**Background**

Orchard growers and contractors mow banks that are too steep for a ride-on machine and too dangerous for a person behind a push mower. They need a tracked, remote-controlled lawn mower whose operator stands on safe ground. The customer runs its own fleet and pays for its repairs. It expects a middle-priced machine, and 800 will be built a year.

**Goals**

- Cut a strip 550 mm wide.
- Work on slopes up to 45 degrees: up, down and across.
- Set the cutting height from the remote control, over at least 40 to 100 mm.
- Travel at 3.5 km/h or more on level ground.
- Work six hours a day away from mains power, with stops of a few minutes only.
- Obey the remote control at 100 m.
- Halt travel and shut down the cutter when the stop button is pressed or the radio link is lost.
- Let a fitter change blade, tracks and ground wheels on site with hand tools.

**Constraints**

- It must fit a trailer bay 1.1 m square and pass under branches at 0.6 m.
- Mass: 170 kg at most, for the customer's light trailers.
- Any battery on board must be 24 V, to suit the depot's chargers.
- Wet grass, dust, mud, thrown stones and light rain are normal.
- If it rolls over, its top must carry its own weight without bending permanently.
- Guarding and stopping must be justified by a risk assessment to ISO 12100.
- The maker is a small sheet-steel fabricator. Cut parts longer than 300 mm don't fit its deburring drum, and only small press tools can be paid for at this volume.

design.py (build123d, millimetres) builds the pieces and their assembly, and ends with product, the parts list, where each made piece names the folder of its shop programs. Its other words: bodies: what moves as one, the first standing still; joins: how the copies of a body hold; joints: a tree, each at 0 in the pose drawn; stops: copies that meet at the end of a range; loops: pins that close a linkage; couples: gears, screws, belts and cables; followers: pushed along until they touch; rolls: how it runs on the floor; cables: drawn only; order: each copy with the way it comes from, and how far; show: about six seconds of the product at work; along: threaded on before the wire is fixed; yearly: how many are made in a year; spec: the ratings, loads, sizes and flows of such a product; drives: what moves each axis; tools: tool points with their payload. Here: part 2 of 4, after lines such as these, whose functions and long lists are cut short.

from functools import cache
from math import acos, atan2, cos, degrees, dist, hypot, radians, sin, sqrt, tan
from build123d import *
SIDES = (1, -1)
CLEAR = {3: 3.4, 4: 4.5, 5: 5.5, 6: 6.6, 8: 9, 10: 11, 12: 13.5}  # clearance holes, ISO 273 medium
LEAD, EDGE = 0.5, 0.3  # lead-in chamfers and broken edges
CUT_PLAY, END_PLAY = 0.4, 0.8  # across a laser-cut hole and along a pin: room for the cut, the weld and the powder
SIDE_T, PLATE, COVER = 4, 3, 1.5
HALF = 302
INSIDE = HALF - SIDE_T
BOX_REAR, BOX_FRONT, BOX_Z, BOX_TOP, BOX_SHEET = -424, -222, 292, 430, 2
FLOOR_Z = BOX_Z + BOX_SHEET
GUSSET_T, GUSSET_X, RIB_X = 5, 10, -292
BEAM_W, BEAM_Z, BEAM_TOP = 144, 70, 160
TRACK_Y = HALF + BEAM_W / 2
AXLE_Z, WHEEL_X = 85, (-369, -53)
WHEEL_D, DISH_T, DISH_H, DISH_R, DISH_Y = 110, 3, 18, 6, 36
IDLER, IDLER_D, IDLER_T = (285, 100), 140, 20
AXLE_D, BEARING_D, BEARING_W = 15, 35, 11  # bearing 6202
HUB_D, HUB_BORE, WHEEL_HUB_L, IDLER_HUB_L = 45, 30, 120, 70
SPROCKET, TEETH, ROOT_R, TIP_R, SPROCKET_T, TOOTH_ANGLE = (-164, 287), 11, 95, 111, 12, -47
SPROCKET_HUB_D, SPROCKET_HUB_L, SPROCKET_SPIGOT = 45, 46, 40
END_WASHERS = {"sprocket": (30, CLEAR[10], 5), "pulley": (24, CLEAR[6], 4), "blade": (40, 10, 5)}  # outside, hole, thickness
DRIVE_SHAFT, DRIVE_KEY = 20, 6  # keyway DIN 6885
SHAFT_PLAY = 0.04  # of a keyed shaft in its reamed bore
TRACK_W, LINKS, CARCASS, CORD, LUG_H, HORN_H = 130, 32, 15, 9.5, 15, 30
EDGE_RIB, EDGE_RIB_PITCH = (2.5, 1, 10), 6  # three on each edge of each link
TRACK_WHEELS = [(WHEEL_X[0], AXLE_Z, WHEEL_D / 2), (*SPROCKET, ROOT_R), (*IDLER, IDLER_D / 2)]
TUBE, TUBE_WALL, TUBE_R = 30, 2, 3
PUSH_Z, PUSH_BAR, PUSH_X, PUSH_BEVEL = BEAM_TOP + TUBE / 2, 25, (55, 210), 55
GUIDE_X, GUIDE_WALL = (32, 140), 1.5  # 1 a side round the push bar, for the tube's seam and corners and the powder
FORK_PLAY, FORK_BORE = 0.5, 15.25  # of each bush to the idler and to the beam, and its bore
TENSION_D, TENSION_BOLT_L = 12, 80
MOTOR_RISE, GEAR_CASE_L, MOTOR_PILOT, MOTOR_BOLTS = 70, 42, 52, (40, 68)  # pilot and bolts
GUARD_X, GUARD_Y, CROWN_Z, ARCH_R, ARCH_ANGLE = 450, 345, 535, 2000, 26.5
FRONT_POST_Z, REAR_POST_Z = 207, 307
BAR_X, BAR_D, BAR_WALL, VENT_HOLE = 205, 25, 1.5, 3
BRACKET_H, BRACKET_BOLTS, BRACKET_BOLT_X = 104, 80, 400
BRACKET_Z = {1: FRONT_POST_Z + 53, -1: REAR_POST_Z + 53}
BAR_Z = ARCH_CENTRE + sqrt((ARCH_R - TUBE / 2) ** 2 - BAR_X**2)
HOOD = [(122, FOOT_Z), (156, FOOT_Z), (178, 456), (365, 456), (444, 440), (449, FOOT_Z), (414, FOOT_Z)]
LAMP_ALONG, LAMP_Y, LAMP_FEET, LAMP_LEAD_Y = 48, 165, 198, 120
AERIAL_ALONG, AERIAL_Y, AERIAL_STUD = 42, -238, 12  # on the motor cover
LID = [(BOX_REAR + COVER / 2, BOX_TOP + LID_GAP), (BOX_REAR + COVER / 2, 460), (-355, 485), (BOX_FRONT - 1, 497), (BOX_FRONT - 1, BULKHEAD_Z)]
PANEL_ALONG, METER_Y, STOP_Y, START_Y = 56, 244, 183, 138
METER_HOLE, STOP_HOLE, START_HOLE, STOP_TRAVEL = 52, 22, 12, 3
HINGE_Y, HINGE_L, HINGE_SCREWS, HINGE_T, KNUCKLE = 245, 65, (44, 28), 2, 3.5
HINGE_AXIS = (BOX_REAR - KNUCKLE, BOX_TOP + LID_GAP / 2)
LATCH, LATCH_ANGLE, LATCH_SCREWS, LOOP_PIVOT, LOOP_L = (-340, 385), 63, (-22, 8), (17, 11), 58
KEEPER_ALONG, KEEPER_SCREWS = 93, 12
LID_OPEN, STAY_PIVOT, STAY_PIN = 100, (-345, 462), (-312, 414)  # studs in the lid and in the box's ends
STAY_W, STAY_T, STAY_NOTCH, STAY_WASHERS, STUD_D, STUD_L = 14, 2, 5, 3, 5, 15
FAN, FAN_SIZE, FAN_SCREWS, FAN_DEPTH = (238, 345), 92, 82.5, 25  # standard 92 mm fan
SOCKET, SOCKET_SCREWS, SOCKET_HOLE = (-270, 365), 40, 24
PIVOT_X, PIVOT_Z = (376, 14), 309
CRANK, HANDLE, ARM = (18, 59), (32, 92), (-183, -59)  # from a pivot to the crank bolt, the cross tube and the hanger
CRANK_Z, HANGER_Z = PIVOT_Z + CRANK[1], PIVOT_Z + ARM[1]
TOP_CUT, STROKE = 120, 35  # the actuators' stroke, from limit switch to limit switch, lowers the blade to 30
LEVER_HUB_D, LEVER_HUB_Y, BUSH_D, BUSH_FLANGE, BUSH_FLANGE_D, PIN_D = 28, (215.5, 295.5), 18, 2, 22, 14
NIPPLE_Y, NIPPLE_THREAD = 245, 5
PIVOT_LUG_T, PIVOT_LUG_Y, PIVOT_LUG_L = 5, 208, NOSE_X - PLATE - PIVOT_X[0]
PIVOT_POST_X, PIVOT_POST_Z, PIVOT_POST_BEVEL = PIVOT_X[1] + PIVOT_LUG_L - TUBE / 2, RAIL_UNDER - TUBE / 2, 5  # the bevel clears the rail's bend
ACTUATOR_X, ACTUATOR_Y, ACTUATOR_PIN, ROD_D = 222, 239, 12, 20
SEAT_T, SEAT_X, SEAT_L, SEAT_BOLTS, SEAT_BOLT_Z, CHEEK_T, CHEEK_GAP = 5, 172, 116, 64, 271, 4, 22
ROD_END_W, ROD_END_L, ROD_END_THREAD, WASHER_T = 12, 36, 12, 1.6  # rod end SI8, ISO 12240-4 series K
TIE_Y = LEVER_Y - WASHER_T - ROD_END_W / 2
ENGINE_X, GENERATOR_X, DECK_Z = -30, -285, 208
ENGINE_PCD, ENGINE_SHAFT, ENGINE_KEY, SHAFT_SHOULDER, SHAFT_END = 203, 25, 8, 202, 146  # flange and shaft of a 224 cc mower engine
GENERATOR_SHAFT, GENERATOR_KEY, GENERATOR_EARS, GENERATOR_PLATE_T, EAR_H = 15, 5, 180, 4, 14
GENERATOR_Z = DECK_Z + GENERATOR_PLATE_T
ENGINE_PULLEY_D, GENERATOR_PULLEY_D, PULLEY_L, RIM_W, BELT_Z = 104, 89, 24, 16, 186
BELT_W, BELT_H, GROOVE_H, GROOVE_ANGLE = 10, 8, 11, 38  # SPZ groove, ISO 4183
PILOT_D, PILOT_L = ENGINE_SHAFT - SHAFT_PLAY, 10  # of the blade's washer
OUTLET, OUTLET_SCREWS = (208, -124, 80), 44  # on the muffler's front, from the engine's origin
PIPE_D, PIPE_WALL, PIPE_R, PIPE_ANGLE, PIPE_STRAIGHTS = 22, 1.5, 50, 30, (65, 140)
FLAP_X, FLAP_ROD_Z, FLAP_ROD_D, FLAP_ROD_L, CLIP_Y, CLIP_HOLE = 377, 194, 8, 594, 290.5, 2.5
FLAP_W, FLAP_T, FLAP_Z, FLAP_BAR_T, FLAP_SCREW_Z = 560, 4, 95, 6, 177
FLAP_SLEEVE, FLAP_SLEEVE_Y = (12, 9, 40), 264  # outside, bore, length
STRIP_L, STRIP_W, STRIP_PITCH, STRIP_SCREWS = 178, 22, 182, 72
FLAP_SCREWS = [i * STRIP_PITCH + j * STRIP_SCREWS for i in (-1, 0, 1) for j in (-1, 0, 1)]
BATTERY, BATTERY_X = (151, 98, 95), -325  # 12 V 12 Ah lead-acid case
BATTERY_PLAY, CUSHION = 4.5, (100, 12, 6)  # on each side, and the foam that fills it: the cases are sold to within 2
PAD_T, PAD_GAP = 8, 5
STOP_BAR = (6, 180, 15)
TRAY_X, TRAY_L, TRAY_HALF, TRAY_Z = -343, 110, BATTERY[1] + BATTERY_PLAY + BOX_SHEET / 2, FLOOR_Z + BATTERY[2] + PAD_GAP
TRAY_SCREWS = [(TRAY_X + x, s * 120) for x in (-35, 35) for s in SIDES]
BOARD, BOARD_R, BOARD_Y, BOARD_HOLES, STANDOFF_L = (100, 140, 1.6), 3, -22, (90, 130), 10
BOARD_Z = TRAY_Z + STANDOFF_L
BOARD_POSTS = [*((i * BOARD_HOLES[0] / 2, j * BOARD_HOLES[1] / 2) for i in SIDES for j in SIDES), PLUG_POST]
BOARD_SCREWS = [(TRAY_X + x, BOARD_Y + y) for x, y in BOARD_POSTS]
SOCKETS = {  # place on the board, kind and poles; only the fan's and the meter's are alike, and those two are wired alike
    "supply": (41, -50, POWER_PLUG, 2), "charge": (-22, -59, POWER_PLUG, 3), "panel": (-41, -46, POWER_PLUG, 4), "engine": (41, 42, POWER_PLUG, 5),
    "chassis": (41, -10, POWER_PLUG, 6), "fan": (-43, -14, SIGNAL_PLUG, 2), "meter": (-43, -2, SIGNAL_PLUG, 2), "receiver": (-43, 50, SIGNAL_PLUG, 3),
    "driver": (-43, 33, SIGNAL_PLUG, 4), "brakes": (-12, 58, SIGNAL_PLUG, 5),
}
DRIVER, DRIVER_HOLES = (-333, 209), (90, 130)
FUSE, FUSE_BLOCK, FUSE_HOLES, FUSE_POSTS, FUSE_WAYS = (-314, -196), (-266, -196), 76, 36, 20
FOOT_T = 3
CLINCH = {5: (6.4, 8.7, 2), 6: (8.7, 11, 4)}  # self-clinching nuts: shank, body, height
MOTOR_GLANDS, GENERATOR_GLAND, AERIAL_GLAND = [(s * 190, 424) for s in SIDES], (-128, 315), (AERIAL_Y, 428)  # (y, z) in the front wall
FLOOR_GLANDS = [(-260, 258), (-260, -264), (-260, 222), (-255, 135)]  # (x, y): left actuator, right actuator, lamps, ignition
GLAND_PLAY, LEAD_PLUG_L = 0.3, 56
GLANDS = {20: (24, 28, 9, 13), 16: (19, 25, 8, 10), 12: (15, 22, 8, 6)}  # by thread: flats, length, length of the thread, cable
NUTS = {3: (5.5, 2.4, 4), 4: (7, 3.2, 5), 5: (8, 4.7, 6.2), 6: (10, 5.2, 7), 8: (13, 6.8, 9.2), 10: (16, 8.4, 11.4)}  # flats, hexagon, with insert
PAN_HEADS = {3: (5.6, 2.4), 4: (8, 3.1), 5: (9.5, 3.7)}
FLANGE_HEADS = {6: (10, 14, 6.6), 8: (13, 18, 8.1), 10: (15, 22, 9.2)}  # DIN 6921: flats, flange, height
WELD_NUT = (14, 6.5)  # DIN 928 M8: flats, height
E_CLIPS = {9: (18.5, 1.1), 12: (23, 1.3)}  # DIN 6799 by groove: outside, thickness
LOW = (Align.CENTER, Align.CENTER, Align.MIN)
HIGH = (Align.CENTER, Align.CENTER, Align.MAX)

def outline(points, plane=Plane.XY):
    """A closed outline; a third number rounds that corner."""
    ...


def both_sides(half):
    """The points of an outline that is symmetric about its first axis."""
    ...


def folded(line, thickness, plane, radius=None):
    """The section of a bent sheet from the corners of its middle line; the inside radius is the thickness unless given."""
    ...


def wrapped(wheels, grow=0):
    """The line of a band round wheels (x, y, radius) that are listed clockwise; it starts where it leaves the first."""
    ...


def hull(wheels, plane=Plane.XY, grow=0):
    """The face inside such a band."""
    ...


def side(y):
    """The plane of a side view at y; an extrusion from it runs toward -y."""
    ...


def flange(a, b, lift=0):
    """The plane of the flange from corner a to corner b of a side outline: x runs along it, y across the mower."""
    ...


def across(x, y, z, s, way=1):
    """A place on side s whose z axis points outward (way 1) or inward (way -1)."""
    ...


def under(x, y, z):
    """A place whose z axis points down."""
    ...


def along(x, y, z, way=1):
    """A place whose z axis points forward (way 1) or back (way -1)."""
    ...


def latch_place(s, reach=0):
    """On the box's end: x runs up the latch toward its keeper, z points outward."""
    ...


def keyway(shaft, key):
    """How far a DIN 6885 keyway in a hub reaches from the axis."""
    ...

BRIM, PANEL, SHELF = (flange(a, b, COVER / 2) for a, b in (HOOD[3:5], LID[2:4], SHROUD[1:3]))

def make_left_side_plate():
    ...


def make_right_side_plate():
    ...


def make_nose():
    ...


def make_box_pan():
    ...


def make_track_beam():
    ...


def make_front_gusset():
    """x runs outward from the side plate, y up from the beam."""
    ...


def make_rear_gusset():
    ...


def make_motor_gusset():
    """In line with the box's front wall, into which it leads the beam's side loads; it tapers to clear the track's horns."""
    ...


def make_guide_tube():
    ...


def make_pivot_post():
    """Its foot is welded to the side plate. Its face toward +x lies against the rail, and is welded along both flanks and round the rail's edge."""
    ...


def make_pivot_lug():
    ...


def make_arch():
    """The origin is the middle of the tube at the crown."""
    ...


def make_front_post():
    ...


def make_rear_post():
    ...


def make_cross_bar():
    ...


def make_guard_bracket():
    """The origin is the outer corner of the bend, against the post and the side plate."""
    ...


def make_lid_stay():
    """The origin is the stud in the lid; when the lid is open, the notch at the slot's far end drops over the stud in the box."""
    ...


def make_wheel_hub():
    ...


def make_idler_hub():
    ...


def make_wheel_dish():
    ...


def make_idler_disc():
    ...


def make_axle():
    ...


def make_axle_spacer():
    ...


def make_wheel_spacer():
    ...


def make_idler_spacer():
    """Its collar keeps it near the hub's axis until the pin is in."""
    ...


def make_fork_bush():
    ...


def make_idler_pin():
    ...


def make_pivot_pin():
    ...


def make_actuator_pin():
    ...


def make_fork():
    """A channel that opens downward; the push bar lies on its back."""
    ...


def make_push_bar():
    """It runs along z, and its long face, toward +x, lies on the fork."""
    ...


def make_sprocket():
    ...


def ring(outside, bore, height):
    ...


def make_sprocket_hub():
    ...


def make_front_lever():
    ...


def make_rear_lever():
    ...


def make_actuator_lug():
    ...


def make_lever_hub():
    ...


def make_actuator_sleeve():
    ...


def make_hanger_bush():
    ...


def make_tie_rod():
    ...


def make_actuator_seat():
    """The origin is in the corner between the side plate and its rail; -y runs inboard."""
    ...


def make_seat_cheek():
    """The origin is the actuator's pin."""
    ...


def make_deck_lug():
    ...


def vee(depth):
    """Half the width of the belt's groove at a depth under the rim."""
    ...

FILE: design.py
def make_blade_washer():
    """Its pilot passes through the blade and centres it on the sleeve's bore."""
    outside, hole, thickness = END_WASHERS["blade"]
    with BuildPart() as washer:
        Cylinder(outside / 2, thickness, align=LOW)
        Cylinder(PILOT_D / 2, PILOT_L, align=HIGH)
        ends = washer.edges().filter_by(GeomType.CIRCLE).sort_by(Axis.Z)
        chamfer([ends[0], ends[-1]], LEAD)
        Hole(hole / 2)
    return washer.part


def make_tail_pipe():
    """It leaves the muffler along x and aims the gas out under the nose."""
    with BuildPart() as pipe:
        with BuildLine() as path:
            Line((0, 0), (PIPE_STRAIGHTS[0], 0))
            bend = JernArc((PIPE_STRAIGHTS[0], 0), (1, 0), PIPE_R, -PIPE_ANGLE)
            PolarLine(bend @ 1, PIPE_STRAIGHTS[1], -PIPE_ANGLE)
        with BuildSketch(Plane.YZ):
            Circle(PIPE_D / 2)
            Circle(PIPE_D / 2 - PIPE_WALL, mode=Mode.SUBTRACT)
        sweep(path=path.wire())
    return pipe.part


def make_pipe_flange():
    with BuildPart() as plate:
        with BuildSketch():
            for s in SIDES:
                add(hull([(0, 0, 18), (0, s * OUTLET_SCREWS / 2, 8)]))
            Circle((PIPE_D + CUT_PLAY) / 2, mode=Mode.SUBTRACT)
            with GridLocations(0, OUTLET_SCREWS, 1, 2):
                Circle(CLEAR[5] / 2, mode=Mode.SUBTRACT)
        extrude(amount=PLATE)
    return plate.part


def make_flap_sleeve():
    return ring(*FLAP_SLEEVE)


def make_flap_rod():
    with BuildPart() as rod:
        Cylinder(FLAP_ROD_D / 2, FLAP_ROD_L)
        with Locations(*[along(0, 0, s * CLIP_Y) for s in SIDES]):
            Hole(CLIP_HOLE / 2)
    return rod.part


def make_flap_bar():
    with BuildPart() as bar:
        Box(FLAP_W - 10, 2 * (FLAP_ROD_Z - FLAP_SLEEVE[0] / 2 - FLAP_SCREW_Z), FLAP_BAR_T, align=HIGH)
        with Locations(*[(x, 0) for x in FLAP_SCREWS]):
            Hole(3)  # M6
    return bar.part


def make_flap():
    """The origin is the middle screw."""
    with BuildPart() as flap:
        bottom, top = FLAP_Z - FLAP_SCREW_Z, STRIP_W / 2
        extrude(outline([(-FLAP_W / 2, bottom, 3), (FLAP_W / 2, bottom, 3), (FLAP_W / 2, top, 3), (-FLAP_W / 2, top, 3)]), amount=FLAP_T)
        with Locations(*[(x, 0) for x in FLAP_SCREWS]):
            Hole(CLEAR[6] / 2)
    return flap.part


def make_clamp_strip():
    with BuildPart() as strip:
        with BuildSketch():
            RectangleRounded(STRIP_L, STRIP_W, 1.5)
            with GridLocations(STRIP_SCREWS, 0, 3, 1):
                Circle(CLEAR[6] / 2, mode=Mode.SUBTRACT)
        extrude(amount=PLATE)
    return strip.part


# ---------------------------------------------------------------- inside the control box


def make_battery_tray():
    """It clamps both batteries and carries the control board."""
    top, foot, y = TRAY_Z + BOX_SHEET / 2, FLOOR_Z + BOX_SHEET / 2, TRAY_HALF
    with BuildPart() as tray:
        line = [(-y - 28, foot), (-y, foot), (-y, top), (y, top), (y, foot), (y + 28, foot)]
        extrude(folded(line, BOX_SHEET, Plane.YZ.offset(TRAY_X)), amount=TRAY_L / 2, both=True)
        with Locations(*[(x, y, FLOOR_Z + BOX_SHEET) for x, y in TRAY_SCREWS]):
            Hole(CLEAR[6] / 2, BOX_SHEET)
        with Locations(*[(x, y, TRAY_Z + BOX_SHEET) for x, y in BOARD_SCREWS]):
            Hole(2.1, BOX_SHEET)  # clinch standoffs M3
    return tray.part


def make_battery_stop():
    with BuildPart() as bar:
        Box(*STOP_BAR, align=LOW)
    return bar.part


def make_battery_pad():
    with BuildPart() as pad:
        with BuildSketch():
            RectangleRounded(BOARD_HOLES[0] - 14, 2 * BATTERY[1] - 10, 4)
        extrude(amount=PAD_T)
    return pad.part


def make_battery_cushion():
    with BuildPart() as cushion:
        with BuildSketch():
            RectangleRounded(*CUSHION[:2], 2)
        extrude(amount=CUSHION[2])
    return cushion.part


def make_control_board():
    with BuildPart() as board:
        with BuildSketch():
            RectangleRounded(BOARD[0], BOARD[1], BOARD_R)
            with Locations(*BOARD_POSTS):
                Circle(1.6, mode=Mode.SUBTRACT)
        extrude(amount=BOARD[2])
    return board.part


# ---------------------------------------------------------------- bought: tracks and drives


def link_places():
    """The middle of each sprocket pocket on the track's inner face; x runs along the track, z points outward."""
    edges = wrapped(TRACK_WHEELS, CORD)
    length, entry = sum(edge.length for edge in edges), edges[0] % 0
    tooth = TOOTH_ANGLE + 5 * 360 / TEETH
    start = edges[0].length + radians(degrees(atan2(entry.Y, entry.X)) + 90 - tooth) * (ROOT_R + CORD)
    places = []
    for k in range(2 * LINKS):
        rest = (start + k * length / LINKS / 2) % length
        for edge in edges:
            if rest <= edge.length:
                point, way = edge @ (rest / edge.length), edge % (rest / edge.length)
                places.append(Plane((point.X, 0, point.Y), x_dir=(way.X, 0, way.Y), z_dir=(-way.Y, 0, way.X)).offset(-CORD).location)
                break
            rest -= edge.length
    return places[::2], places[1::2]


def make_track():
    pockets, cores = link_places()
    with BuildPart() as link:
        for s in SIDES:
            root = [(-1, 9), (13, 9), (13, 17), (25, 17), (25, 34), (7, 34), (-2, 46), (-4, 63), (-21, 63), (-17, 41), (-4, 22)]
            crest = [(2, 13), (10, 13), (10, 21), (21, 21), (21, 30), (5, 30), (-6, 45), (-8, 58), (-17, 58), (-13, 42), (0, 23)]
            loft([outline([(x, s * y) for x, y in points], Plane.XY.offset(z)) for points, z in ((root, CARCASS - 6), (crest, CARCASS + LUG_H))], ruled=True)
            foot, tip = [(-16, 13), (16, 13), (16, 34), (-16, 34)], [(-5, 16), (5, 16), (5, 28), (-5, 28)]
            loft([outline([(x, s * y) for x, y in points], Plane.XY.offset(z)) for points, z in ((foot, 1), (tip, -HORN_H))], ruled=True)
        with Locations((0, 0, CARCASS / 2)):
            with GridLocations(EDGE_RIB_PITCH, TRACK_W - 2 * EDGE_RIB[1], 3, 2):
                Box(EDGE_RIB[0], 2 * EDGE_RIB[1], EDGE_RIB[2])
    with BuildPart() as pocket:
        extrude(outline([(-21, -6), (21, -6), (12, 18), (-12, 18)], side(0)), amount=SPROCKET_T / 2 + 2, both=True)
    with BuildPart() as track:
        extrude(hull(TRACK_WHEELS, side(0), CARCASS), amount=TRACK_W / 2 - EDGE_RIB[1], both=True)
        extrude(hull(TRACK_WHEELS, side(0), CARCASS + 6), amount=11, both=True)
        extrude(hull(TRACK_WHEELS, side(0), CARCASS + 7), amount=0.6, both=True)  # the mould's seam
        extrude(hull(TRACK_WHEELS, side(0)), amount=TRACK_W, both=True, mode=Mode.SUBTRACT)
        with Locations(*cores):
            add(link.part)
        with Locations(*pockets):
            add(pocket.part, mode=Mode.SUBTRACT)
    return track.part


SHAFT_START = TRACK_Y + SPROCKET_T / 2 - SPROCKET_HUB_L - INSIDE


def make_gear_case():
    """x points up to the motor's axis, z outward from the mounting face."""
    rounds = [(0, 0, 50), (MOTOR_RISE, 0, 56)]
    with BuildPart() as case:
        extrude(hull(rounds), amount=-GEAR_CASE_L)
        fillet(case.edges().group_by(Axis.Z)[-1], 3)
        Cylinder(MOTOR_PILOT / 2, SHAFT_START - 2, align=LOW)
        with BuildSketch():
            with Locations((MOTOR_RISE + 10, 0)):
                Circle(30)
        extrude(amount=-1, mode=Mode.SUBTRACT)
        with BuildSketch(Plane.XY.offset(-10)):  # the cover's seam
            add(hull(rounds, grow=1))
            add(hull(rounds, grow=-0.8), mode=Mode.SUBTRACT)
        extrude(amount=-1, mode=Mode.SUBTRACT)
        with Locations((MOTOR_RISE, 0)):
            with PolarLocations(47, 4, -90, 180, endpoint=True):  # its sunk screws
                Hole(4.5, 5)
                with Locations((0, 0, -0.5)):
                    Cylinder(3.5, 5, align=HIGH)
                    Hole(1.7, 3)
        with Locations((0, 0, SHAFT_START)):
            Hole(12.55, SHAFT_START + 30)
        with Locations((0, 0, -16)):
            Cylinder(33.5, 14.2, mode=Mode.SUBTRACT)
        with GridLocations(*MOTOR_BOLTS, 2, 2):
            Hole(4, 22)
    return case.part


def make_track_motor():
    with BuildPart() as motor:
        with Locations((MOTOR_RISE, 0, -GEAR_CASE_L)):
            Cylinder(52, 88, align=HIGH)
            Cylinder(44, 106, align=HIGH)  # the brake's cover
        fillet(motor.edges().group_by(Axis.Z)[0], 5)
        with Locations((MOTOR_GLANDS[0][1] - SPROCKET[1] - 5, 0, MOTOR_GLANDS[0][0] - INSIDE)):
            Box(36, 40, 36)  # terminal box
    return motor.part


def key_seat(shaft, key, low, high):
    """The room of a key in a shaft along z; it lies toward +x."""
    with BuildPart() as seat:
        with BuildSketch(Plane.YZ.offset(keyway(shaft, key) - 0.2 - min(key, 7))):
            with Locations((0, (low + high) / 2)):
                SlotOverall(high - low, key, rotation=90)
        extrude(amount=min(key, 7))
    return seat.part


def make_drive_key():
    return key_seat(DRIVE_SHAFT, DRIVE_KEY, SHAFT_START + 4, SHAFT_START + 40)


def make_drive_shaft():
    end = SHAFT_START + SPROCKET_HUB_L - 1
    with BuildPart() as shaft:
        with Locations((0, 0, SHAFT_START)):
            Cylinder(12.5, SHAFT_START + 29.9, align=HIGH)
        Cylinder((DRIVE_SHAFT - SHAFT_PLAY) / 2, end, align=LOW)
        with Locations((0, 0, -16)):
            Cylinder(33, 14)  # blank of the output gear
        chamfer(shaft.edges().sort_by(Axis.Z)[-1], 1)
        add(make_drive_key(), mode=Mode.SUBTRACT)
        with Locations((0, 0, end)):
            Hole(5, 22)
    return shaft.part


def make_actuator():
    """The origin is the rear pin; the rod runs along x."""
    rise = 42
    with BuildPart() as body:
        with BuildSketch(Plane.YZ.offset(16)) as gears:
            with Locations((0, rise / 2 + 2)):
                RectangleRounded(36, rise + 40, 12)
        extrude(amount=24)
        fillet(body.edges().group_by(Axis.X)[0], 3)
        with BuildSketch(Plane.YZ.offset(26)):  # the gear cover's seam
            add(gears.sketch_local)
            offset(amount=-0.6, mode=Mode.SUBTRACT)
        extrude(amount=0.8, mode=Mode.SUBTRACT)
        with Locations(*[along(16, s * 10, z, -1) for s in SIDES for z in (rise / 2, rise + 12)]):  # and its screws
            Cylinder(2.8, 1.8, align=LOW)
        with BuildSketch(Plane.YZ.offset(40)):
            RectangleRounded(33, 34, 9)
        extrude(amount=58)
        with BuildSketch(Plane.YZ.offset(98)):  # end cap with the wiper
            RectangleRounded(34, 35.5, 9.5)
        extrude(amount=6)
        with Locations(along(40, 0, rise)):
            Cylinder(17.9, 6, align=LOW)  # the motor's collar
            Cylinder(17.2, 68, align=LOW)
        fillet(body.edges().group_by(Axis.X)[-1], 5)
        with Locations(along(-11, 0, 0)):
            Cylinder(ROD_D / 2, 28, align=LOW)
        with Locations(along(104, 0, 0)):
            Hole(ROD_D / 2 + 0.05, 45 + STROKE)
        with Locations(across(0, 0, 0, 1)):
            Hole(ACTUATOR_PIN / 2 + 0.05)
    return body.part


def make_actuator_rod():
    """The origin is the eye."""
    with BuildPart() as rod:
        with Locations(along(12, 0, 0)):
            Cylinder(ROD_D / 2, 124, align=HIGH)
        chamfer(rod.edges().sort_by(Axis.X)[-1], 1.5)
        with Locations(across(0, 0, 0, 1)):
            Hole(ACTUATOR_PIN / 2 + 0.05)
    return rod.part


def make_rod_end():
    """The ball's axis is z; the shank runs along x."""
    with BuildPart() as eye:
        Cylinder(12, 9)
        with Locations(along(9, 0, 0)):
            Cylinder(4.4, 7, align=LOW)
        with Locations(along(15, 0, 0)):
            Cylinder(6.25, ROD_END_L - 15, align=LOW)
        Sphere(8, mode=Mode.SUBTRACT)
        with Locations(along(ROD_END_L, 0, 0)):
            Hole(4, ROD_END_THREAD + 4)
    return eye.part


def make_rod_end_ball():
    with BuildPart() as ball:
        Sphere(7.95)
        Box(20, 20, ROD_END_W, mode=Mode.INTERSECT)
        Hole(4.02)
    return ball.part


def make_pivot_bush():
    with BuildPart() as bush:
        Cylinder(BUSH_D / 2, 20, align=HIGH)
        Cylinder(BUSH_FLANGE_D / 2, BUSH_FLANGE, align=LOW)
        Hole(PIN_D / 2)
    return bush.part


def make_grease_nipple():
    with BuildPart() as nipple:
        Cylinder(3, NIPPLE_THREAD, align=HIGH)
        extrude(hexagon(7), amount=4)
        Cylinder(2, 10, align=LOW)
        with Locations((0, 0, 10)):
            Sphere(3.25)
    return nipple.part


# ---------------------------------------------------------------- bought: engine and generator (origin on the axis, at the mounting face)

COWL_Z, COWL_R, STARTER, FILLER = 150, 118, (-38, -110), (20, -146)
ENGINE_SOCKET = Rot(0, 0, -45) * Pos(-108, 0, 92)
GENERATOR_SOCKET = Pos(32, -84, 26) * Rot(0, 0, -105)  # x points out along the cable
STARTER_SOCKET = Pos(*STARTER, 124) * Rot(0, 0, 110) * Pos(10, 36)  # likewise


def make_engine_block():
    with BuildPart() as block:
        Cylinder(114, 22, align=LOW)
        Cylinder(88, COWL_Z, align=LOW)
        with Locations((150, 0, 95)):
            Box(170, 76, 80)
            with GridLocations(11, 0, 11, 1):
                Box(3, 112, 104)  # cooling fins
        with BuildSketch(Plane.YZ.offset(235)):
            with Locations((0, 95)):
                RectangleRounded(84, 88, 18)
        extrude(amount=22, taper=10)  # valve cover
        with Locations(across(115, 38, 110, 1)):
            Cylinder(22, 70, align=LOW)  # carburettor
        with Locations(across(185, 38, 90, -1)):
            Cylinder(13, 47, align=LOW)  # exhaust port
        with Locations((FILLER[0], FILLER[1] / 2 - 30, 18)):
            Box(26, -FILLER[1] - 34, 24)
        with Locations((*FILLER, 20)):
            Cylinder(11, 168, align=LOW)  # dipstick tube
        with Locations((*STARTER, COWL_Z)):
            Cylinder(31, 14, align=HIGH)
        with Locations(ENGINE_SOCKET):
            Box(24, 22, 16, align=(Align.MIN, Align.CENTER, Align.CENTER))  # the plug for ignition, fuel valve, flywheel brake and starter solenoid
        with Locations((10, 100, COWL_Z)):
            Cylinder(16, 60, align=HIGH)  # the magnet that holds the flywheel brake off
        with PolarLocations(ENGINE_PCD / 2, 3, 60):
            Hole(4, 22)
        Hole(15.05, 60)
        with Locations((0, 0, 40)):
            Cylinder(50.5, 24.2, mode=Mode.SUBTRACT)
    return block.part


def make_engine_cowl():
    with BuildPart() as cowl:
        levels = ((205, COWL_R, 180, 56), (226, COWL_R - 3, 158, 52), (238, COWL_R - 12, 112, 46))
        extrude(hull([(0, 0, COWL_R), (180, 0, 56)], Plane.XY.offset(COWL_Z)), amount=levels[0][0] - COWL_Z)
        loft([hull([(0, 0, r), (x, 0, nose)], Plane.XY.offset(z)) for z, r, x, nose in levels], ruled=True)
        revolve(outline([(0, 238), (98, 238), (86, 266, 12), (40, 271), (40, 273), (0, 273)], Plane.XZ), Axis.Z)  # recoil starter
        with BuildSketch(Plane.XY.offset(275)):
            with PolarLocations(70, 28):
                SlotOverall(48, 6)
        extrude(amount=-20, mode=Mode.SUBTRACT)
        with Locations((8, -104, 238)):
            Cylinder(9, 24, align=LOW)
        with BuildSketch(side(-104)):
            add(outline([(1, 258), (15, 258), (18, 272), (42, 274, 4), (42, 288, 5), (-26, 288, 5), (-26, 274, 4), (-2, 272)]))
        extrude(amount=9, both=True)  # pull handle
    return cowl.part


def make_fuel_tank():
    with BuildPart() as tank:
        extrude(outline(both_sides([(-165, 142, 60), (-30, 142, 10)]), Plane.XY.offset(COWL_Z)), amount=84)
        fillet(tank.edges().group_by(Axis.Z)[-1], 9)
        with Locations((-108, 98, 234)):
            Cylinder(17, 6, align=LOW)
        with BuildSketch(Plane.XY.offset(240)):
            with Locations((-108, 98)):
                Circle(26)
                with PolarLocations(28, 8):
                    Circle(5, mode=Mode.SUBTRACT)
        extrude(amount=15)  # filler cap
        Cylinder(COWL_R, 300, align=LOW, mode=Mode.SUBTRACT)
    return tank.part


def make_air_filter():
    with BuildPart() as box:
        with Locations((105, 108, 163)):
            Box(110, 72, 138, align=(Align.CENTER, Align.MIN, Align.CENTER))
        fillet(box.edges(), 14)
    return box.part


def make_muffler():
    with BuildPart() as muffler:
        with Locations((140, -85, 92)):
            Box(136, 78, 96, align=(Align.CENTER, Align.MAX, Align.CENTER))
        fillet(muffler.edges(), 9)
        with BuildSketch(side(-163)):
            with Locations((140, 92)):
                with GridLocations(14, 0, 7, 1):
                    SlotOverall(60, 6, rotation=90)
        extrude(amount=-2, mode=Mode.SUBTRACT)
        with Locations(along(*OUTLET)):
            Hole(PIPE_D / 2 - PIPE_WALL, 14)
            with GridLocations(0, OUTLET_SCREWS, 1, 2):
                Hole(2.5, 12)
    return muffler.part


def make_starter_motor():
    with BuildPart() as starter:
        with Locations((*STARTER, COWL_Z - 14)):
            Cylinder(27, 84, align=HIGH)
        fillet(starter.edges().sort_by(Axis.Z)[0], 5)
        with Locations(STARTER_SOCKET):
            Box(20, 24, 16, align=(Align.MAX, Align.CENTER, Align.CENTER))  # the boot over its terminals
    return starter.part


def make_oil_cap():
    with BuildPart() as cap:
        with BuildSketch(Plane.XY.offset(188)):
            with Locations(FILLER):
                Circle(22)
                with PolarLocations(23, 14):
                    Circle(2.5, mode=Mode.SUBTRACT)
        extrude(amount=15)
    return cap.part


def make_engine_key():
    return key_seat(ENGINE_SHAFT, ENGINE_KEY, SHAFT_END - DECK_Z + 6, SHAFT_SHOULDER - DECK_Z - 5)


def make_crankshaft():
    with BuildPart() as shaft:
        Cylinder((ENGINE_SHAFT - SHAFT_PLAY) / 2, DECK_Z - SHAFT_END, align=HIGH)
        chamfer(shaft.edges().sort_by(Axis.Z)[0], 1)
        with Locations((0, 0, SHAFT_SHOULDER - DECK_Z)):
            Cylinder(15, DECK_Z - SHAFT_SHOULDER + 59.9, align=LOW)
        with Locations((0, 0, 40)):
            Cylinder(50, 24)  # crank web
        add(make_engine_key(), mode=Mode.SUBTRACT)
        with Locations(under(0, 0, SHAFT_END - DECK_Z)):
            Hole(9.525 / 2, 34)  # 3/8-24 UNF
    return shaft.part


def make_generator():
    with BuildPart() as generator:
        revolve(outline([(0, 0), (70, 0), (70, 28), (67, 28), (67, 46), (70, 46), (70, 74, 8), (0, 74)], Plane.XZ), Axis.Z)
        with BuildSketch():
            SlotCenterToCenter(GENERATOR_EARS, 28, rotation=90)
        extrude(amount=EAR_H)
        with PolarLocations(71, 4, 45):
            Cylinder(7, 64, align=LOW)  # tie bolts
        with PolarLocations(62, 2, -20):
            Cylinder(14, 28, align=LOW)  # bosses of the cast end shield
        with Locations((0, 0, 37)):
            with PolarLocations(67, 2, -20):
                Box(4, 5, 18)  # seams of the stator pack
        with Locations(GENERATOR_SOCKET * along(0, 0, 0)):
            Cylinder(10, 34, align=HIGH)  # the plug for its three phases
        with BuildSketch(Plane.XY.offset(74)):
            with PolarLocations(42, 20):
                SlotOverall(30, 5)
        extrude(amount=-4, mode=Mode.SUBTRACT)
        with GridLocations(0, GENERATOR_EARS, 1, 2):
            Hole(CLEAR[8] / 2)
        Hole(10.05, 64)
        with Locations((0, 0, 36)):
            Cylinder(36.5, 32.2, mode=Mode.SUBTRACT)
    return generator.part


def make_generator_key():
    return key_seat(GENERATOR_SHAFT, GENERATOR_KEY, SHAFT_SHOULDER - GENERATOR_Z - 20, SHAFT_SHOULDER - GENERATOR_Z - 4)


def make_generator_shaft():
    end = SHAFT_SHOULDER - PULLEY_L + 1 - GENERATOR_Z
    with BuildPart() as shaft:
        Cylinder((GENERATOR_SHAFT - SHAFT_PLAY) / 2, -end, align=HIGH)
        chamfer(shaft.edges().sort_by(Axis.Z)[0], 0.8)
        with Locations((0, 0, SHAFT_SHOULDER - GENERATOR_Z)):
            Cylinder(10, GENERATOR_Z - SHAFT_SHOULDER + 63.9, align=LOW)
        with Locations((0, 0, 36)):
            Cylinder(36, 32)  # rotor
        add(make_generator_key(), mode=Mode.SUBTRACT)
        with Locations(under(0, 0, end)):
            Hole(3, 17)
    return shaft.part


def make_belt():
    pulleys = [(GENERATOR_X, 0, GENERATOR_PULLEY_D / 2), (ENGINE_X, 0, ENGINE_PULLEY_D / 2)]
    with BuildPart() as belt:
        edges = wrapped(pulleys)
        start = Plane(edges[0] @ 0, x_dir=(edges[0] % 0).rotate(Axis.Z, 90), z_dir=edges[0] % 0)
        sweep(outline(both_sides([(0, vee(0)), (-BELT_H, vee(BELT_H))]), start), Wire(edges))
    return belt.part


# ---------------------------------------------------------------- bought: fittings and electrics


def hinge_leaf(hand, knuckles):
    """The pin is the y axis; the leaf lies against +x and points up (hand 1) or down."""
    with BuildPart() as leaf:
        with Locations((KNUCKLE - HINGE_T / 2, 0, hand * 11)):
            Box(HINGE_T, HINGE_L, 22)
        with Locations(across(0, 0, 0, 1)):
            Cylinder(KNUCKLE, HINGE_L)
        with Locations(*[(0, (k - 2) * HINGE_L / 5, 0) for k in range(5) if k not in knuckles]):
            Box(10, HINGE_L / 5 + 0.2, 10, mode=Mode.SUBTRACT)
        with Locations(across(0, 0, 0, 1)):
            Cylinder(1.5 if hand < 0 else 1.55, HINGE_L, mode=Mode.ADD if hand < 0 else Mode.SUBTRACT)
        with Locations(*[along(KNUCKLE, k * HINGE_SCREWS[0] / 2, hand * HINGE_SCREWS[1] / 2) for k in (-1, 0, 1)]):
            Hole(CLEAR[5] / 2, HINGE_T)
    return leaf.part


def make_latch():
    """x runs toward the keeper, z out from the wall."""
    with BuildPart() as latch:
        extrude(outline(both_sides([(-30, 10, 4), (32, 10, 2)])), amount=1.2)
        extrude(outline([(14, 0), (32, 0), (32, 12, 6), (20, 16, 4), (14, 15)], side(0)), amount=10, both=True)
        with BuildSketch(Plane.XY.offset(13)):  # the lever
            add(outline(both_sides([(-42, 4, 3), (-28, 11, 6), (16, 11)])))
            with Locations(*[(x, 0) for x in LATCH_SCREWS]):
                Circle(5, mode=Mode.SUBTRACT)
        extrude(amount=1.5)
        with Locations(*[(x, 0, 1.2) for x in LATCH_SCREWS]):
            Hole(CLEAR[4] / 2, 1.2)
        with Locations(across(LOOP_PIVOT[0], 0, LOOP_PIVOT[1] - 2, 1)):
            Hole(1.6)
    return latch.part


def make_latch_loop():
    with BuildPart() as loop:
        with BuildLine() as path:
            FilletPolyline((0, 1), (0, 15), (-LOOP_L, 15), (-LOOP_L, -15), (0, -15), (0, -1), radius=3)
        with BuildSketch(side(1)):
            Circle(1.5)
        sweep(path=path.wire())
    return loop.part


def make_keeper():
    with BuildPart() as keeper:
        extrude(outline(both_sides([(-20, 7), (-8, 11), (6, 11, 3)])), amount=1.5)
        extrude(folded([(-20, 0.75), (-20, 7), (-13, 7)], 1.5, side(0), 2), amount=6, both=True)
        with GridLocations(0, KEEPER_SCREWS, 1, 2):
            Hole(CLEAR[3] / 2)
    return keeper.part


def make_fan():
    with BuildPart() as fan:
        with BuildSketch():
            RectangleRounded(FAN_SIZE, FAN_SIZE, 5)
            Circle(44, mode=Mode.SUBTRACT)
            with GridLocations(FAN_SCREWS, FAN_SCREWS, 2, 2):
                Circle(CLEAR[4] / 2, mode=Mode.SUBTRACT)
        extrude(amount=FAN_DEPTH)
        with Locations((0, 0, FAN_DEPTH)):
            Cylinder(17, FAN_DEPTH - 2, align=HIGH)
            with PolarLocations(30, 4, 45):
                Box(30, 4, 3, align=HIGH)
        with Locations((0, 0, 11)):
            with PolarLocations(27, 7):
                Box(28, 22, 1.2, rotation=(40, 0, 0))
    return fan.part


def make_fan_guard():
    wire, reach = 0.8, FAN_SCREWS / sqrt(2)
    with BuildPart() as guard:
        with Locations((0, 0, 2 * wire)):
            for radius in (9, 16, 23, 30, 37, 44):
                Torus(radius, wire)
        with PolarLocations(0, 4, 45):
            with Locations(along(0, 0, wire + 0.1)):
                Cylinder(wire, reach - 3, align=LOW)
            with Locations((reach, 0)):
                Cylinder(4.2, 2 * wire + 0.2, align=LOW)
                Hole(CLEAR[4] / 2)
        Cylinder(6, 2 * wire + 0.2, align=LOW)
    return guard.part


def make_socket():
    with BuildPart() as socket:
        with BuildSketch():
            add(hull([(-SOCKET_SCREWS / 2, 0, 6), (0, 0, 16)]))
            add(hull([(0, 0, 16), (SOCKET_SCREWS / 2, 0, 6)]))
        extrude(amount=3)
        Cylinder(14, 9, align=LOW)  # dust cap
        with Locations((0, 15)):
            Box(14, 8, 7, align=LOW)
        Cylinder(SOCKET_HOLE / 2 - 0.3, 24, align=HIGH)
        with GridLocations(SOCKET_SCREWS, 0, 2, 1):
            Hole(CLEAR[4] / 2)
    return socket.part


def make_meter():
    with BuildPart() as meter:
        revolve(outline([(0, -32), (METER_HOLE / 2, -32), (METER_HOLE / 2, 0), (31, 0), (31, 8, 4), (25, 8, 1), (24, 5), (0, 5)], Plane.XZ), Axis.Z)
    return meter.part


def make_stop_switch():
    with BuildPart() as switch:
        revolve(outline([(0, -38), (STOP_HOLE / 2, -38), (STOP_HOLE / 2, 0), (22, 0), (22, 3, 1.5), (0, 3)], Plane.XZ), Axis.Z)
        with Locations((0, 0, 3)):
            Hole(8.05, 12 + STOP_TRAVEL)
    return switch.part


def make_stop_knob():
    with BuildPart() as knob:
        revolve(outline([(0, -9), (8, -9), (8, 3 + STOP_TRAVEL), (18, 3 + STOP_TRAVEL), (16, 21, 4), (12, 21.3), (11.5, 22.5), (10, 22.5), (9.5, 21.5), (0, 22)], Plane.XZ), Axis.Z)
    return knob.part


def make_start_button():
    with BuildPart() as button:
        revolve(outline([(0, -22), (START_HOLE / 2, -22), (START_HOLE / 2, 0), (8, 0), (7, 2), (4.5, 2), (4.5, 3), (0, 3)], Plane.XZ), Axis.Z)
    return button.part


def make_rocker():
    with BuildPart() as rocker:
        Box(15, 21, 2, align=LOW)
        Box(12.7, 19, 11, align=HIGH)
        extrude(outline([(-8.3, 2), (8.3, 2), (8.3, 5), (-8.3, 3)], Plane.YZ), amount=5, both=True)
        for s in SIDES:
            extrude(outline([(s * 9.4, -COVER - 0.05), (s * 10.1, -COVER - 0.05), (s * 9.4, -8)], Plane.YZ), amount=2, both=True)  # spring barbs
            with Locations((0, s * 3.5, -11)):
                Box(4.8, 0.8, 6, align=HIGH)
    return rocker.part

def make_lamp():
    """x points ahead; the origin is between the feet."""
    rise, length = 24, LAMP_FEET - 28
    with BuildPart() as lamp:
        extrude(outline([(-20, rise - 13, 10), (17, rise - 13, 2), (17, rise + 13, 2), (-20, rise + 13, 10)], side(0)), amount=length / 2, both=True)
        for s in SIDES:
            extrude(outline([(-21, rise - 15, 11), (19, rise - 15, 4), (19, rise + 15, 4), (-21, rise + 15, 11)], side(s * length / 2)), amount=4, both=True)
            y = s * (length / 2 + 4.9)
            extrude(folded([(s * (LAMP_FEET / 2 + 8), 1), (y, 1), (y, rise + 8)], 2, Plane.YZ, 1), amount=9, both=True)
            with Locations(across(0, abs(y), rise, s)):
                Cylinder(4, 4, align=LOW)
            with Locations(*[across(13.5, length / 2 + 4, rise + k * 10, s) for k in SIDES], across(-15, length / 2 + 4, rise, s)):
                Cylinder(2.5, 1.6, align=LOW)  # the end cap's screws
        with GridLocations(0, LAMP_FEET, 1, 2):
            Hole(CLEAR[5] / 2, 2)
    return lamp.part


def make_lamp_lens():
    with BuildPart() as lens:
        with Locations((18, 0, 24)):
            Box(2, 150, 19)
            with GridLocations(0, 25, 1, 6):
                Cone(8.5, 5, 4, rotation=(0, 90, 0), align=LOW)
    return lens.part


def make_grommet():
    with BuildPart() as grommet:
        revolve(outline([(2.5, 2), (6, 2, 1), (6, 0), (4, 0), (4, -COVER), (4.7, -COVER), (3.8, -COVER - 2.5), (2.5, -COVER - 2.5)], Plane.XZ), Axis.Z)
    return grommet.part


def make_battery():
    with BuildPart() as battery:
        Box(*BATTERY, align=LOW)
        fillet(battery.edges().filter_by(Axis.Z), 4)
        with Locations((BATTERY[0] / 2 - 14, 0, BATTERY[2])):
            with GridLocations(0, 56, 1, 2):
                Box(8, 8, 8, align=LOW)  # terminals
    return battery.part


def make_driver():
    with BuildPart() as driver:
        with BuildSketch():
            RectangleRounded(DRIVER_HOLES[0] + 18, DRIVER_HOLES[1] + 14, 5)
            with GridLocations(*DRIVER_HOLES, 2, 2):
                Circle(CLEAR[5] / 2, mode=Mode.SUBTRACT)
        extrude(amount=FOOT_T)
        with Locations((-8, 0)):
            Box(88, 112, 30, align=LOW)
            with GridLocations(0, 12, 1, 10):
                Box(88, 2, 42, align=LOW)
    return driver.part


def make_driver_terminals():
    with BuildPart() as terminals:
        with Locations((44, 0, FOOT_T)):
            Box(16, 108, 24, align=LOW)
        with Locations((44, 0, FOOT_T + 24)):
            with GridLocations(0, 10.5, 1, 10):
                Cylinder(3.5, 2, align=LOW)  # terminal screws
    return terminals.part


def footed(width, length, height, holes, posts, ways=1):
    """A cased unit on two feet along y, with two terminal posts on top for each way."""
    with BuildPart() as unit:
        with BuildSketch():
            SlotCenterToCenter(holes, 16, rotation=90)
            with GridLocations(0, holes, 1, 2):
                Circle(CLEAR[5] / 2, mode=Mode.SUBTRACT)
        extrude(amount=FOOT_T)
        with BuildSketch():
            RectangleRounded(width, length, 4)
        extrude(amount=height)
        with GridLocations(FUSE_WAYS, posts, ways, 2):
            Cylinder(4, height + 10, align=LOW)
    return unit.part


def make_receiver():
    with BuildPart() as receiver:
        Box(47, 27, 15, align=LOW)
        fillet(receiver.edges().filter_by(Axis.Z), 3)
        with Locations((-18, 6, 15)):
            Cylinder(2.5, 4, align=LOW)  # the aerial's socket
    return receiver.part


def make_aerial():
    with BuildPart() as aerial:
        revolve(outline([(0, -12), (AERIAL_STUD / 2, -12), (AERIAL_STUD / 2, 0), (25, 0), (24, 9.5, 5), (0, 10)], Plane.XZ), Axis.Z)
    return aerial.part


def make_lead_plug():
    """A sealed plug in its socket, on an adhesive foot; the lead runs along x."""
    with BuildPart() as plug:
        Box(26, 20, 2, align=LOW)
        with BuildSketch(Plane.YZ):
            with Locations((0, 8)):
                RectangleRounded(16, 13, 5)
        extrude(amount=LEAD_PLUG_L / 2, both=True)
        with Locations((4, 0, 14)):
            Box(22, 7, 3, align=LOW)  # the catch
    return plug.part


def make_plug(name):
    """A keyed header with its plug in it; the poles lie along y."""
    _, _, (pitch, header, depth, height), poles = SOCKETS[name]
    with BuildPart() as plug:
        Box(header, poles * pitch + 2, 0.55 * height, align=LOW)
        with Locations((0, 0, height)):
            Box(depth, poles * pitch, 0.45 * height, align=HIGH)
        with Locations((0, 0, height)):
            with GridLocations(0, pitch, 1, poles):
                Hole(0.3 * pitch, 1)
    return plug.part


def make_gland(thread):
    flats, length, stub, cable = GLANDS[thread]
    with BuildPart() as gland:
        Cylinder(thread / 2, stub, align=HIGH)
        extrude(hexagon(flats), amount=3.5)
        revolve(outline([(0, 0), (thread / 2, 0), (thread / 2, 5.5), (flats / 2 + 1, 5.5), (flats / 2 + 1, length - 6), (thread / 2, length), (0, length)], Plane.XZ), Axis.Z)
        Hole(cable / 2)
    return gland.part


def make_cable_clip():
    """An adhesive clip; the cable runs along x."""
    with BuildPart() as clip:
        Box(20, 26, 2, align=LOW)
        with BuildSketch(Plane.YZ):
            with Locations((0, 7)):
                RectangleRounded(24, 12, 3)
                RectangleRounded(20, 8, 2, mode=Mode.SUBTRACT)
        extrude(amount=5, both=True)
    return clip.part


# ---------------------------------------------------------------- bought: standard parts


def hexagon(flats, plane=Plane.XY):
    with BuildSketch(plane) as sketch:
        RegularPolygon(flats / 2, 6, major_radius=False)
    return sketch.sketch


@cache
def flange_bolt(d, length):
    flats, rim, height = FLANGE_HEADS[round(d)]
    with BuildPart() as bolt:
        extrude(hexagon(flats), amount=height)
        revolve(outline([(0, -length), (d / 2 - 0.6, -length), (d / 2, 0.6 - length), (d / 2, 0), (rim / 2, 0), (rim / 2, 1.2), (flats / 2 - 0.5, 3), (0, 3)], Plane.XZ), Axis.Z)
    return bolt.part


def make_button_screw():
    """ISO 7380 M8 x 20."""
    with BuildPart() as screw:
        revolve(outline([(0, -20), (3.4, -20), (4, -19.4), (4, 0), (7, 0), (7, 1), (4.4, 4.4, 2), (0, 4.4)], Plane.XZ), Axis.Z)
        extrude(hexagon(5, Plane.XY.offset(4.4)), amount=-3, mode=Mode.SUBTRACT)
    return screw.part


def make_carriage_bolt():
    """DIN 603 M8 x 35."""
    with BuildPart() as bolt:
        revolve(outline([(0, -35), (3.4, -35), (4, -34.4), (4, 0), (10, 0), (10, 1), (4, 4.4, 10), (0, 4.4)], Plane.XZ), Axis.Z)
        Box(8.2, 8.2, 5, align=HIGH)
    return bolt.part


@cache
def stud(d, length):
    """A flush clinch stud; the origin is the sheet's far face."""
    with BuildPart() as part:
        Cylinder(d / 2, length, align=LOW)
        chamfer(part.edges().sort_by(Axis.Z)[-1], 0.6)
    return part.part


@cache
def hex_bolt(d, length, flats, height):
    with BuildPart() as bolt:
        extrude(hexagon(flats), amount=height)
        Cylinder(d / 2, length, align=HIGH)
        chamfer(bolt.edges().sort_by(Axis.Z)[0], 0.6)
    return bolt.part


@cache
def pan_screw(d, length):
    head, height = PAN_HEADS[d]
    with BuildPart() as screw:
        Cylinder(head / 2, height, align=LOW)
        fillet(screw.edges().sort_by(Axis.Z)[-1], height / 2)
        Cylinder(d / 2, length, align=HIGH)
        with Locations((0, 0, height)):
            with PolarLocations(0, 2, angular_range=180):
                Box(d, d / 5, height / 2, align=HIGH, mode=Mode.SUBTRACT)
    return screw.part


@cache
def nut(d, flats, height):
    with BuildPart() as part:
        extrude(hexagon(flats), amount=height)
        Hole(d / 2)
    return part.part


def make_flange_nut():
    """DIN 6923 M12."""
    with BuildPart() as part:
        extrude(hexagon(18), amount=12)
        revolve(outline([(0, 0), (13, 0), (13, 1.8), (8.5, 4), (0, 4)], Plane.XZ), Axis.Z)
        Hole(TENSION_D / 2)
    return part.part


def make_weld_nut():
    with BuildPart() as part:
        Box(WELD_NUT[0], WELD_NUT[0], WELD_NUT[1], align=LOW)
        Hole(4)
    return part.part


@cache
def lock_nut(d):
    flats, height, overall = NUTS[d]
    with BuildPart() as part:
        extrude(hexagon(flats), amount=height)
        with Locations((0, 0, height)):
            Cone(0.47 * flats, 0.4 * flats, overall - height, align=LOW)
        Hole(d / 2)
    return part.part


@cache
def clinch_nut(d):
    shank, body, height = CLINCH[d]
    with BuildPart() as part:
        Cylinder(body / 2, height, align=LOW)
        Cylinder(shank / 2, 0.9, align=HIGH)
        Hole(d / 2)
    return part.part


def make_bearing_outer_ring():
    """With its two seals, which lie a little under the faces."""
    with BuildPart() as outer:
        add(ring(BEARING_D, 21.8, BEARING_W))
        with Locations((0, 0, BEARING_W), under(0, 0, 0)):
            Hole(14.7, 0.4)
    return outer.part


@cache
def e_clip(groove):
    outside, thickness = E_CLIPS[groove]
    with BuildPart() as clip:
        with BuildSketch():
            Circle(outside / 2)
            Circle(groove / 2, mode=Mode.SUBTRACT)
            Rectangle(outside, 0.85 * groove, align=(Align.MIN, Align.CENTER), mode=Mode.SUBTRACT)
        extrude(amount=thickness)
    return clip.part


def make_r_clip():
    """The straight leg runs along x through the rod, whose axis is z."""
    with BuildPart() as clip:
        with BuildLine() as path:
            Line((14, 0), (-20, 0))
            JernArc((-20, 0), (-1, 0), 5, -220)
            end = path.edges()[-1]
            FilletPolyline(end @ 1, end @ 1 + (end % 1) * 7, (0, 5.3), (7, 2.6), (14, 6), radius=2.5)
        with BuildSketch(Plane.YZ.offset(14)):
            Circle(1)
        sweep(path=path.wire())
    return clip.part


# ---------------------------------------------------------------- places

WHEELS = [(x, s) for x in WHEEL_X for s in SIDES]  # rear left, rear right, middle left, middle right
PIVOTS = [(x, s) for x in PIVOT_X for s in SIDES]  # front left, front right, rear left, rear right
CORNERS = [(end, s) for end in SIDES for s in SIDES]  # the same order
UPRIGHT = Rot(90, 0, 0)  # stands a flat piece up as its side outline
WHEEL_ENDS = [(across(x, TRACK_Y, AXLE_Z, s, way), WHEEL_HUB_L) for x, s in WHEELS for way in SIDES]
IDLER_ENDS = [(across(IDLER[0], TRACK_Y, IDLER[1], s, way), IDLER_HUB_L) for s in SIDES for way in SIDES]
GEARMOTORS = [Plane((SPROCKET[0], s * INSIDE, SPROCKET[1]), x_dir=(0, 0, 1), z_dir=(0, s, 0)).location for s in SIDES]
OUTPUTS = [Pos(SPROCKET[0], s * INSIDE, SPROCKET[1]) * Rot(0, -TOOTH_ANGLE, 0) * Rot(-90 * s, 0, 0) for s in SIDES]
GUARD_BOLTS = [(end * BRACKET_BOLT_X, BRACKET_Z[end] + k * BRACKET_BOLTS / 2, s) for end, s in CORNERS for k in SIDES]
SEAT_BOLTS_AT = [(SEAT_X + k * SEAT_BOLTS / 2, s) for s in SIDES for k in SIDES]
ROD_ENDS = [Pos(x + CRANK[0], s * TIE_Y, CRANK_Z) * Rot(0, 0, 180 * (x == PIVOT_X[0])) * UPRIGHT for x, s in PIVOTS]
ENGINE, GENERATOR = Pos(ENGINE_X, 0, DECK_Z), Pos(GENERATOR_X, 0, GENERATOR_Z)
FLAPS = [Plane((ENGINE_X + end * (FLAP_X + 1), 0, FLAP_SCREW_Z), x_dir=(0, end, 0), z_dir=(end, 0, 0)).location for end in SIDES]
HINGES = [Pos(HINGE_AXIS[0], s * HINGE_Y, HINGE_AXIS[1]) for s in SIDES]
HINGE_HOLES = [(s * HINGE_Y + k * HINGE_SCREWS[0] / 2, HINGE_AXIS[1] + hand * HINGE_SCREWS[1] / 2) for hand in (-1, 1) for s in SIDES for k in SIDES]
LATCH_HOLES = [latch_place(s) * Pos(x, 0) for s in SIDES for x in LATCH_SCREWS]
KEEPER_HOLES = [latch_place(s, KEEPER_ALONG) * Pos(0, k * KEEPER_SCREWS / 2) for s in SIDES for k in SIDES]
LOOPS = [latch_place(s) * Pos(LOOP_PIVOT[0], 0, LOOP_PIVOT[1] - 2) for s in SIDES]
FAN_HOLES = [(FAN[0] + i * FAN_SCREWS / 2, FAN[1] + j * FAN_SCREWS / 2) for i in SIDES for j in SIDES]
SOCKET_HOLES = [(SOCKET[0] + i * SOCKET_SCREWS / 2, SOCKET[1]) for i in SIDES]
NIPPLE_WAYS = [-1 if x == PIVOT_X[0] else 1 for x, s in PIVOTS]  # the front nipples point down, away from the actuators' rods
LEVER_HUBS = [Plane((x, s * LEVER_HUB_Y[0], PIVOT_Z), x_dir=(0, 0, way), z_dir=(0, s, 0)).location for (x, s), way in zip(PIVOTS, NIPPLE_WAYS)]
LAMPS = [BRIM.location * Pos(LAMP_ALONG, s * LAMP_Y) for s in SIDES]
LAMP_HOLES = [lamp * Pos(0, k * LAMP_FEET / 2) for lamp in LAMPS for k in SIDES]
STAY_WAY, STAY_Y = Vector(STAY_PIN[0] - STAY_PIVOT[0], 0, STAY_PIN[1] - STAY_PIVOT[1]).normalized(), INSIDE - 0.6 - STAY_T / 2
STAY_STUDS = [(*point, s) for point in (STAY_PIVOT, STAY_PIN) for s in SIDES]
METER_AT, STOP_AT, START_AT = (PANEL.location * Pos(PANEL_ALONG, y) for y in (METER_Y, STOP_Y, START_Y))
BEHIND = under(0, 0, -COVER)  # the far face of a cover
ON_BOARD = {name: Pos(TRAY_X + x, BOARD_Y + y, BOARD_Z + BOARD[2]) for name, (x, y, _, _) in SOCKETS.items()}
CUSHIONS = [*(along(BATTERY_X + end * (BATTERY[0] / 2 + BATTERY_PLAY), 0, FLOOR_Z + STOP_BAR[2] / 2, -end) * Rot(0, 0, 90) for end in SIDES),
            *(across(TRAY_X, BATTERY[1] + BATTERY_PLAY, TRAY_Z - 30, s, -1) for s in SIDES)]  # on the two stops, and in the tray
LARGE_GLANDS = [along(BOX_FRONT, y, z) for y, z in (*MOTOR_GLANDS, GENERATOR_GLAND)]
SMALL_GLANDS = [*(under(x, y, BOX_Z) for x, y in FLOOR_GLANDS), along(BOX_FRONT, *AERIAL_GLAND)]
IN_BOX = under(0, 0, -BOX_SHEET)  # the far face of the box's wall
AERIAL = SHELF.location * Pos(AERIAL_ALONG, AERIAL_Y)
EXHAUST = ENGINE * Pos(OUTLET)
CLIP_X, CLIP_Z, RISER_X = (-200, -110, -20, 70), 230, 290
LEAD_PLUGS = [*(across(165, INSIDE, CLIP_Z + 14, s, -1) for s in SIDES), across(RISER_X, INSIDE, 280, 1, -1) * Rot(0, 0, 90)]  # left actuator, right actuator, lamps
LID_CLIP, HOOD_CLIP = flange(LID[1], LID[2], COVER / 2).location * Pos(22, 110) * Rot(0, 0, 90) * BEHIND, under(330, 185, HOOD[2][1] - COVER / 2)
LAMP_CLIP = across(225, INSIDE, CLIP_Z - 3.5, 1, -1)

if __name__ == "__main__":
    beam, front_gusset, rear_gusset, guide_tube = make_track_beam(), make_front_gusset(), make_rear_gusset(), make_guide_tube()
    pivot_post, pivot_lug, arch, front_post, rear_post = make_pivot_post(), make_pivot_lug(), make_arch(), make_front_post(), make_rear_post()
    cross_bar, bracket, track = make_cross_bar(), make_guard_bracket(), make_track()
    wheel_hub, dish, axle, axle_spacer, wheel_spacer = make_wheel_hub(), make_wheel_dish(), make_axle(), make_axle_spacer(), make_wheel_spacer()
    idler_hub, idler_disc, idler_spacer, idler_pin = make_idler_hub(), make_idler_disc(), make_idler_spacer(), make_idler_pin()
    fork, push_bar, sprocket, sprocket_hub = make_fork(), make_push_bar(), make_sprocket(), make_sprocket_hub()
    gear_case, track_motor, drive_shaft, drive_key = make_gear_case(), make_track_motor(), make_drive_shaft(), make_drive_key()
    front_lever, rear_lever, lever_hub, lug = make_front_lever(), make_rear_lever(), make_lever_hub(), make_actuator_lug()
    bush, nipple, pivot_pin, hanger_bush = make_pivot_bush(), make_grease_nipple(), make_pivot_pin(), make_hanger_bush()
    seat, cheek, actuator, actuator_rod = make_actuator_seat(), make_seat_cheek(), make_actuator(), make_actuator_rod()
    actuator_pin, actuator_sleeve, tie_rod, rod_end, ball = make_actuator_pin(), make_actuator_sleeve(), make_tie_rod(), make_rod_end(), make_rod_end_ball()
    deck_lug, flap_rod, flap_bar, flap, strip, r_clip = make_deck_lug(), make_flap_rod(), make_flap_bar(), make_flap(), make_clamp_strip(), make_r_clip()
    box_leaf, lid_leaf, latch, latch_loop, keeper = hinge_leaf(-1, (0, 2, 4)), hinge_leaf(1, (1, 3)), make_latch(), make_latch_loop(), make_keeper()
    lamp, lens, grommet, battery, cable_clip = make_lamp(), make_lamp_lens(), make_grommet(), make_battery(), make_cable_clip()
    large_gland, small_gland, battery_stop, lead_plug = make_gland(20), make_gland(12), make_battery_stop(), make_lead_plug()
    inner_ring, outer_ring, m8 = ring(21.4, AXLE_D, BEARING_W), make_bearing_outer_ring(), flange_bolt(8, 20)
    lid_stay, carriage_bolt, button_screw = make_lid_stay(), make_carriage_bolt(), make_button_screw()
    motor_gusset, fork_bush, weld_nut, signal_plug = make_motor_gusset(), make_fork_bush(), make_weld_nut(), make_plug("fan")
    assembly = Compound(children=[
        Pos() * make_left_side_plate(),  # Left side plate-1
        Pos() * make_right_side_plate(),  # Right side plate-1
        Pos() * make_nose(),  # Nose-1
        Pos() * make_box_pan(),  # Box pan-1
        *[Pos(0, s * TRACK_Y, 0) * beam for s in SIDES],  # Track beam
        *[Pos(GUSSET_X + GUSSET_T / 2, s * HALF, BEAM_TOP) * Rot(0, 0, 90 * s) * UPRIGHT * front_gusset for s in SIDES],  # Front gusset
        *[Pos(RIB_X + GUSSET_T / 2, s * HALF, BEAM_TOP) * Rot(0, 0, 90 * s) * UPRIGHT * rear_gusset for s in SIDES],  # Rear gusset
        *[Pos(BOX_FRONT - GUSSET_T / 2, s * HALF, BEAM_TOP) * Rot(0, 0, 90 * s) * UPRIGHT * motor_gusset for s in SIDES],  # Motor gusset
        *[along(GUIDE_X[0], s * TRACK_Y, PUSH_Z) * guide_tube for s in SIDES],  # Guide tube
        *[along(GUSSET_X + GUSSET_T, s * TRACK_Y, PUSH_Z) * Rot(0, 0, 30) * nut(TENSION_D, 18, 10.8) for s in SIDES],  # Tension nut
        *[across(PIVOT_POST_X, INSIDE, PIVOT_POST_Z, s, -1) * Rot(0, 0, 90 * s) * pivot_post for s in SIDES],  # Pivot post
        *[Pos(x, s * (PIVOT_LUG_Y + PIVOT_LUG_T / 2), PIVOT_Z) * UPRIGHT * pivot_lug for x, s in PIVOTS],  # Pivot lug
        # guard
        *[Pos(0, s * GUARD_Y, CROWN_Z - TUBE / 2) * arch for s in SIDES],  # Arch
        *[Pos(GUARD_X - TUBE / 2, s * GUARD_Y, FRONT_POST_Z) * front_post for s in SIDES],  # Front post
        *[Pos(TUBE / 2 - GUARD_X, s * GUARD_Y, REAR_POST_Z) * Rot(0, 0, 180) * rear_post for s in SIDES],  # Rear post
        *[Pos(end * BAR_X, 0, BAR_Z) * Rot(0, 90, 0) * UPRIGHT * cross_bar for end in SIDES],  # Cross bar
        *[Plane((end * (GUARD_X - TUBE), s * HALF, BRACKET_Z[end]), x_dir=(end, 0, 0), z_dir=(0, 0, end * s)).location * bracket for end, s in CORNERS],  # Guard bracket
        *[across(x, HALF + PLATE, z, s) * m8 for x, z, s in GUARD_BOLTS],  # Guard bolt
        *[across(x, INSIDE, z, s, -1) * weld_nut for x, z, s in GUARD_BOLTS],  # Guard nut
        # wheels and tensioners
        *[across(x, TRACK_Y, AXLE_Z, s) * wheel_hub for x, s in WHEELS],  # Wheel hub
        *[place * Pos(0, 0, DISH_Y) * dish for place, _ in WHEEL_ENDS],  # Wheel dish
        *[across(x, TRACK_Y - WHEEL_HUB_L / 2 + BEARING_W, AXLE_Z, s) * wheel_spacer for x, s in WHEELS],  # Wheel spacer
        *[across(x, TRACK_Y, AXLE_Z, s) * axle for x, s in WHEELS],  # Axle
        *[place * Pos(0, 0, BEAM_W / 2) * m8 for place, _ in WHEEL_ENDS],  # Axle bolt
        *[place * Pos(0, 0, length / 2 - BEARING_W) * outer_ring for place, length in WHEEL_ENDS + IDLER_ENDS],  # Bearing outer ring
        *[place * Pos(0, 0, length / 2 - BEARING_W) * inner_ring for place, length in WHEEL_ENDS + IDLER_ENDS],  # Bearing inner ring
        *[place * Pos(0, 0, length / 2) * axle_spacer for place, length in WHEEL_ENDS],  # Axle spacer
        *[across(IDLER[0], TRACK_Y, IDLER[1], s) * idler_hub for s in SIDES],  # Idler hub
        *[across(IDLER[0], TRACK_Y, IDLER[1], s) * idler_disc for s in SIDES],  # Idler disc
        *[across(IDLER[0], TRACK_Y - IDLER_HUB_L / 2 + BEARING_W, IDLER[1], s) * idler_spacer for s in SIDES],  # Idler spacer
        *[across(IDLER[0], HALF + BEAM_W + 0.2, IDLER[1], s) * idler_pin for s in SIDES],  # Idler pin
        *[across(IDLER[0], HALF - END_PLAY + 0.1, IDLER[1], s, -1) * Rot(0, 0, 180) * e_clip(12) for s in SIDES],  # Idler clip
        *[Pos(0, s * TRACK_Y, 0) * fork for s in SIDES],  # Fork
        *[place * Pos(0, 0, length / 2 + FORK_PLAY) * fork_bush for place, length in IDLER_ENDS],  # Fork bush
        *[along(PUSH_X[0], s * TRACK_Y, PUSH_Z) * push_bar for s in SIDES],  # Push bar
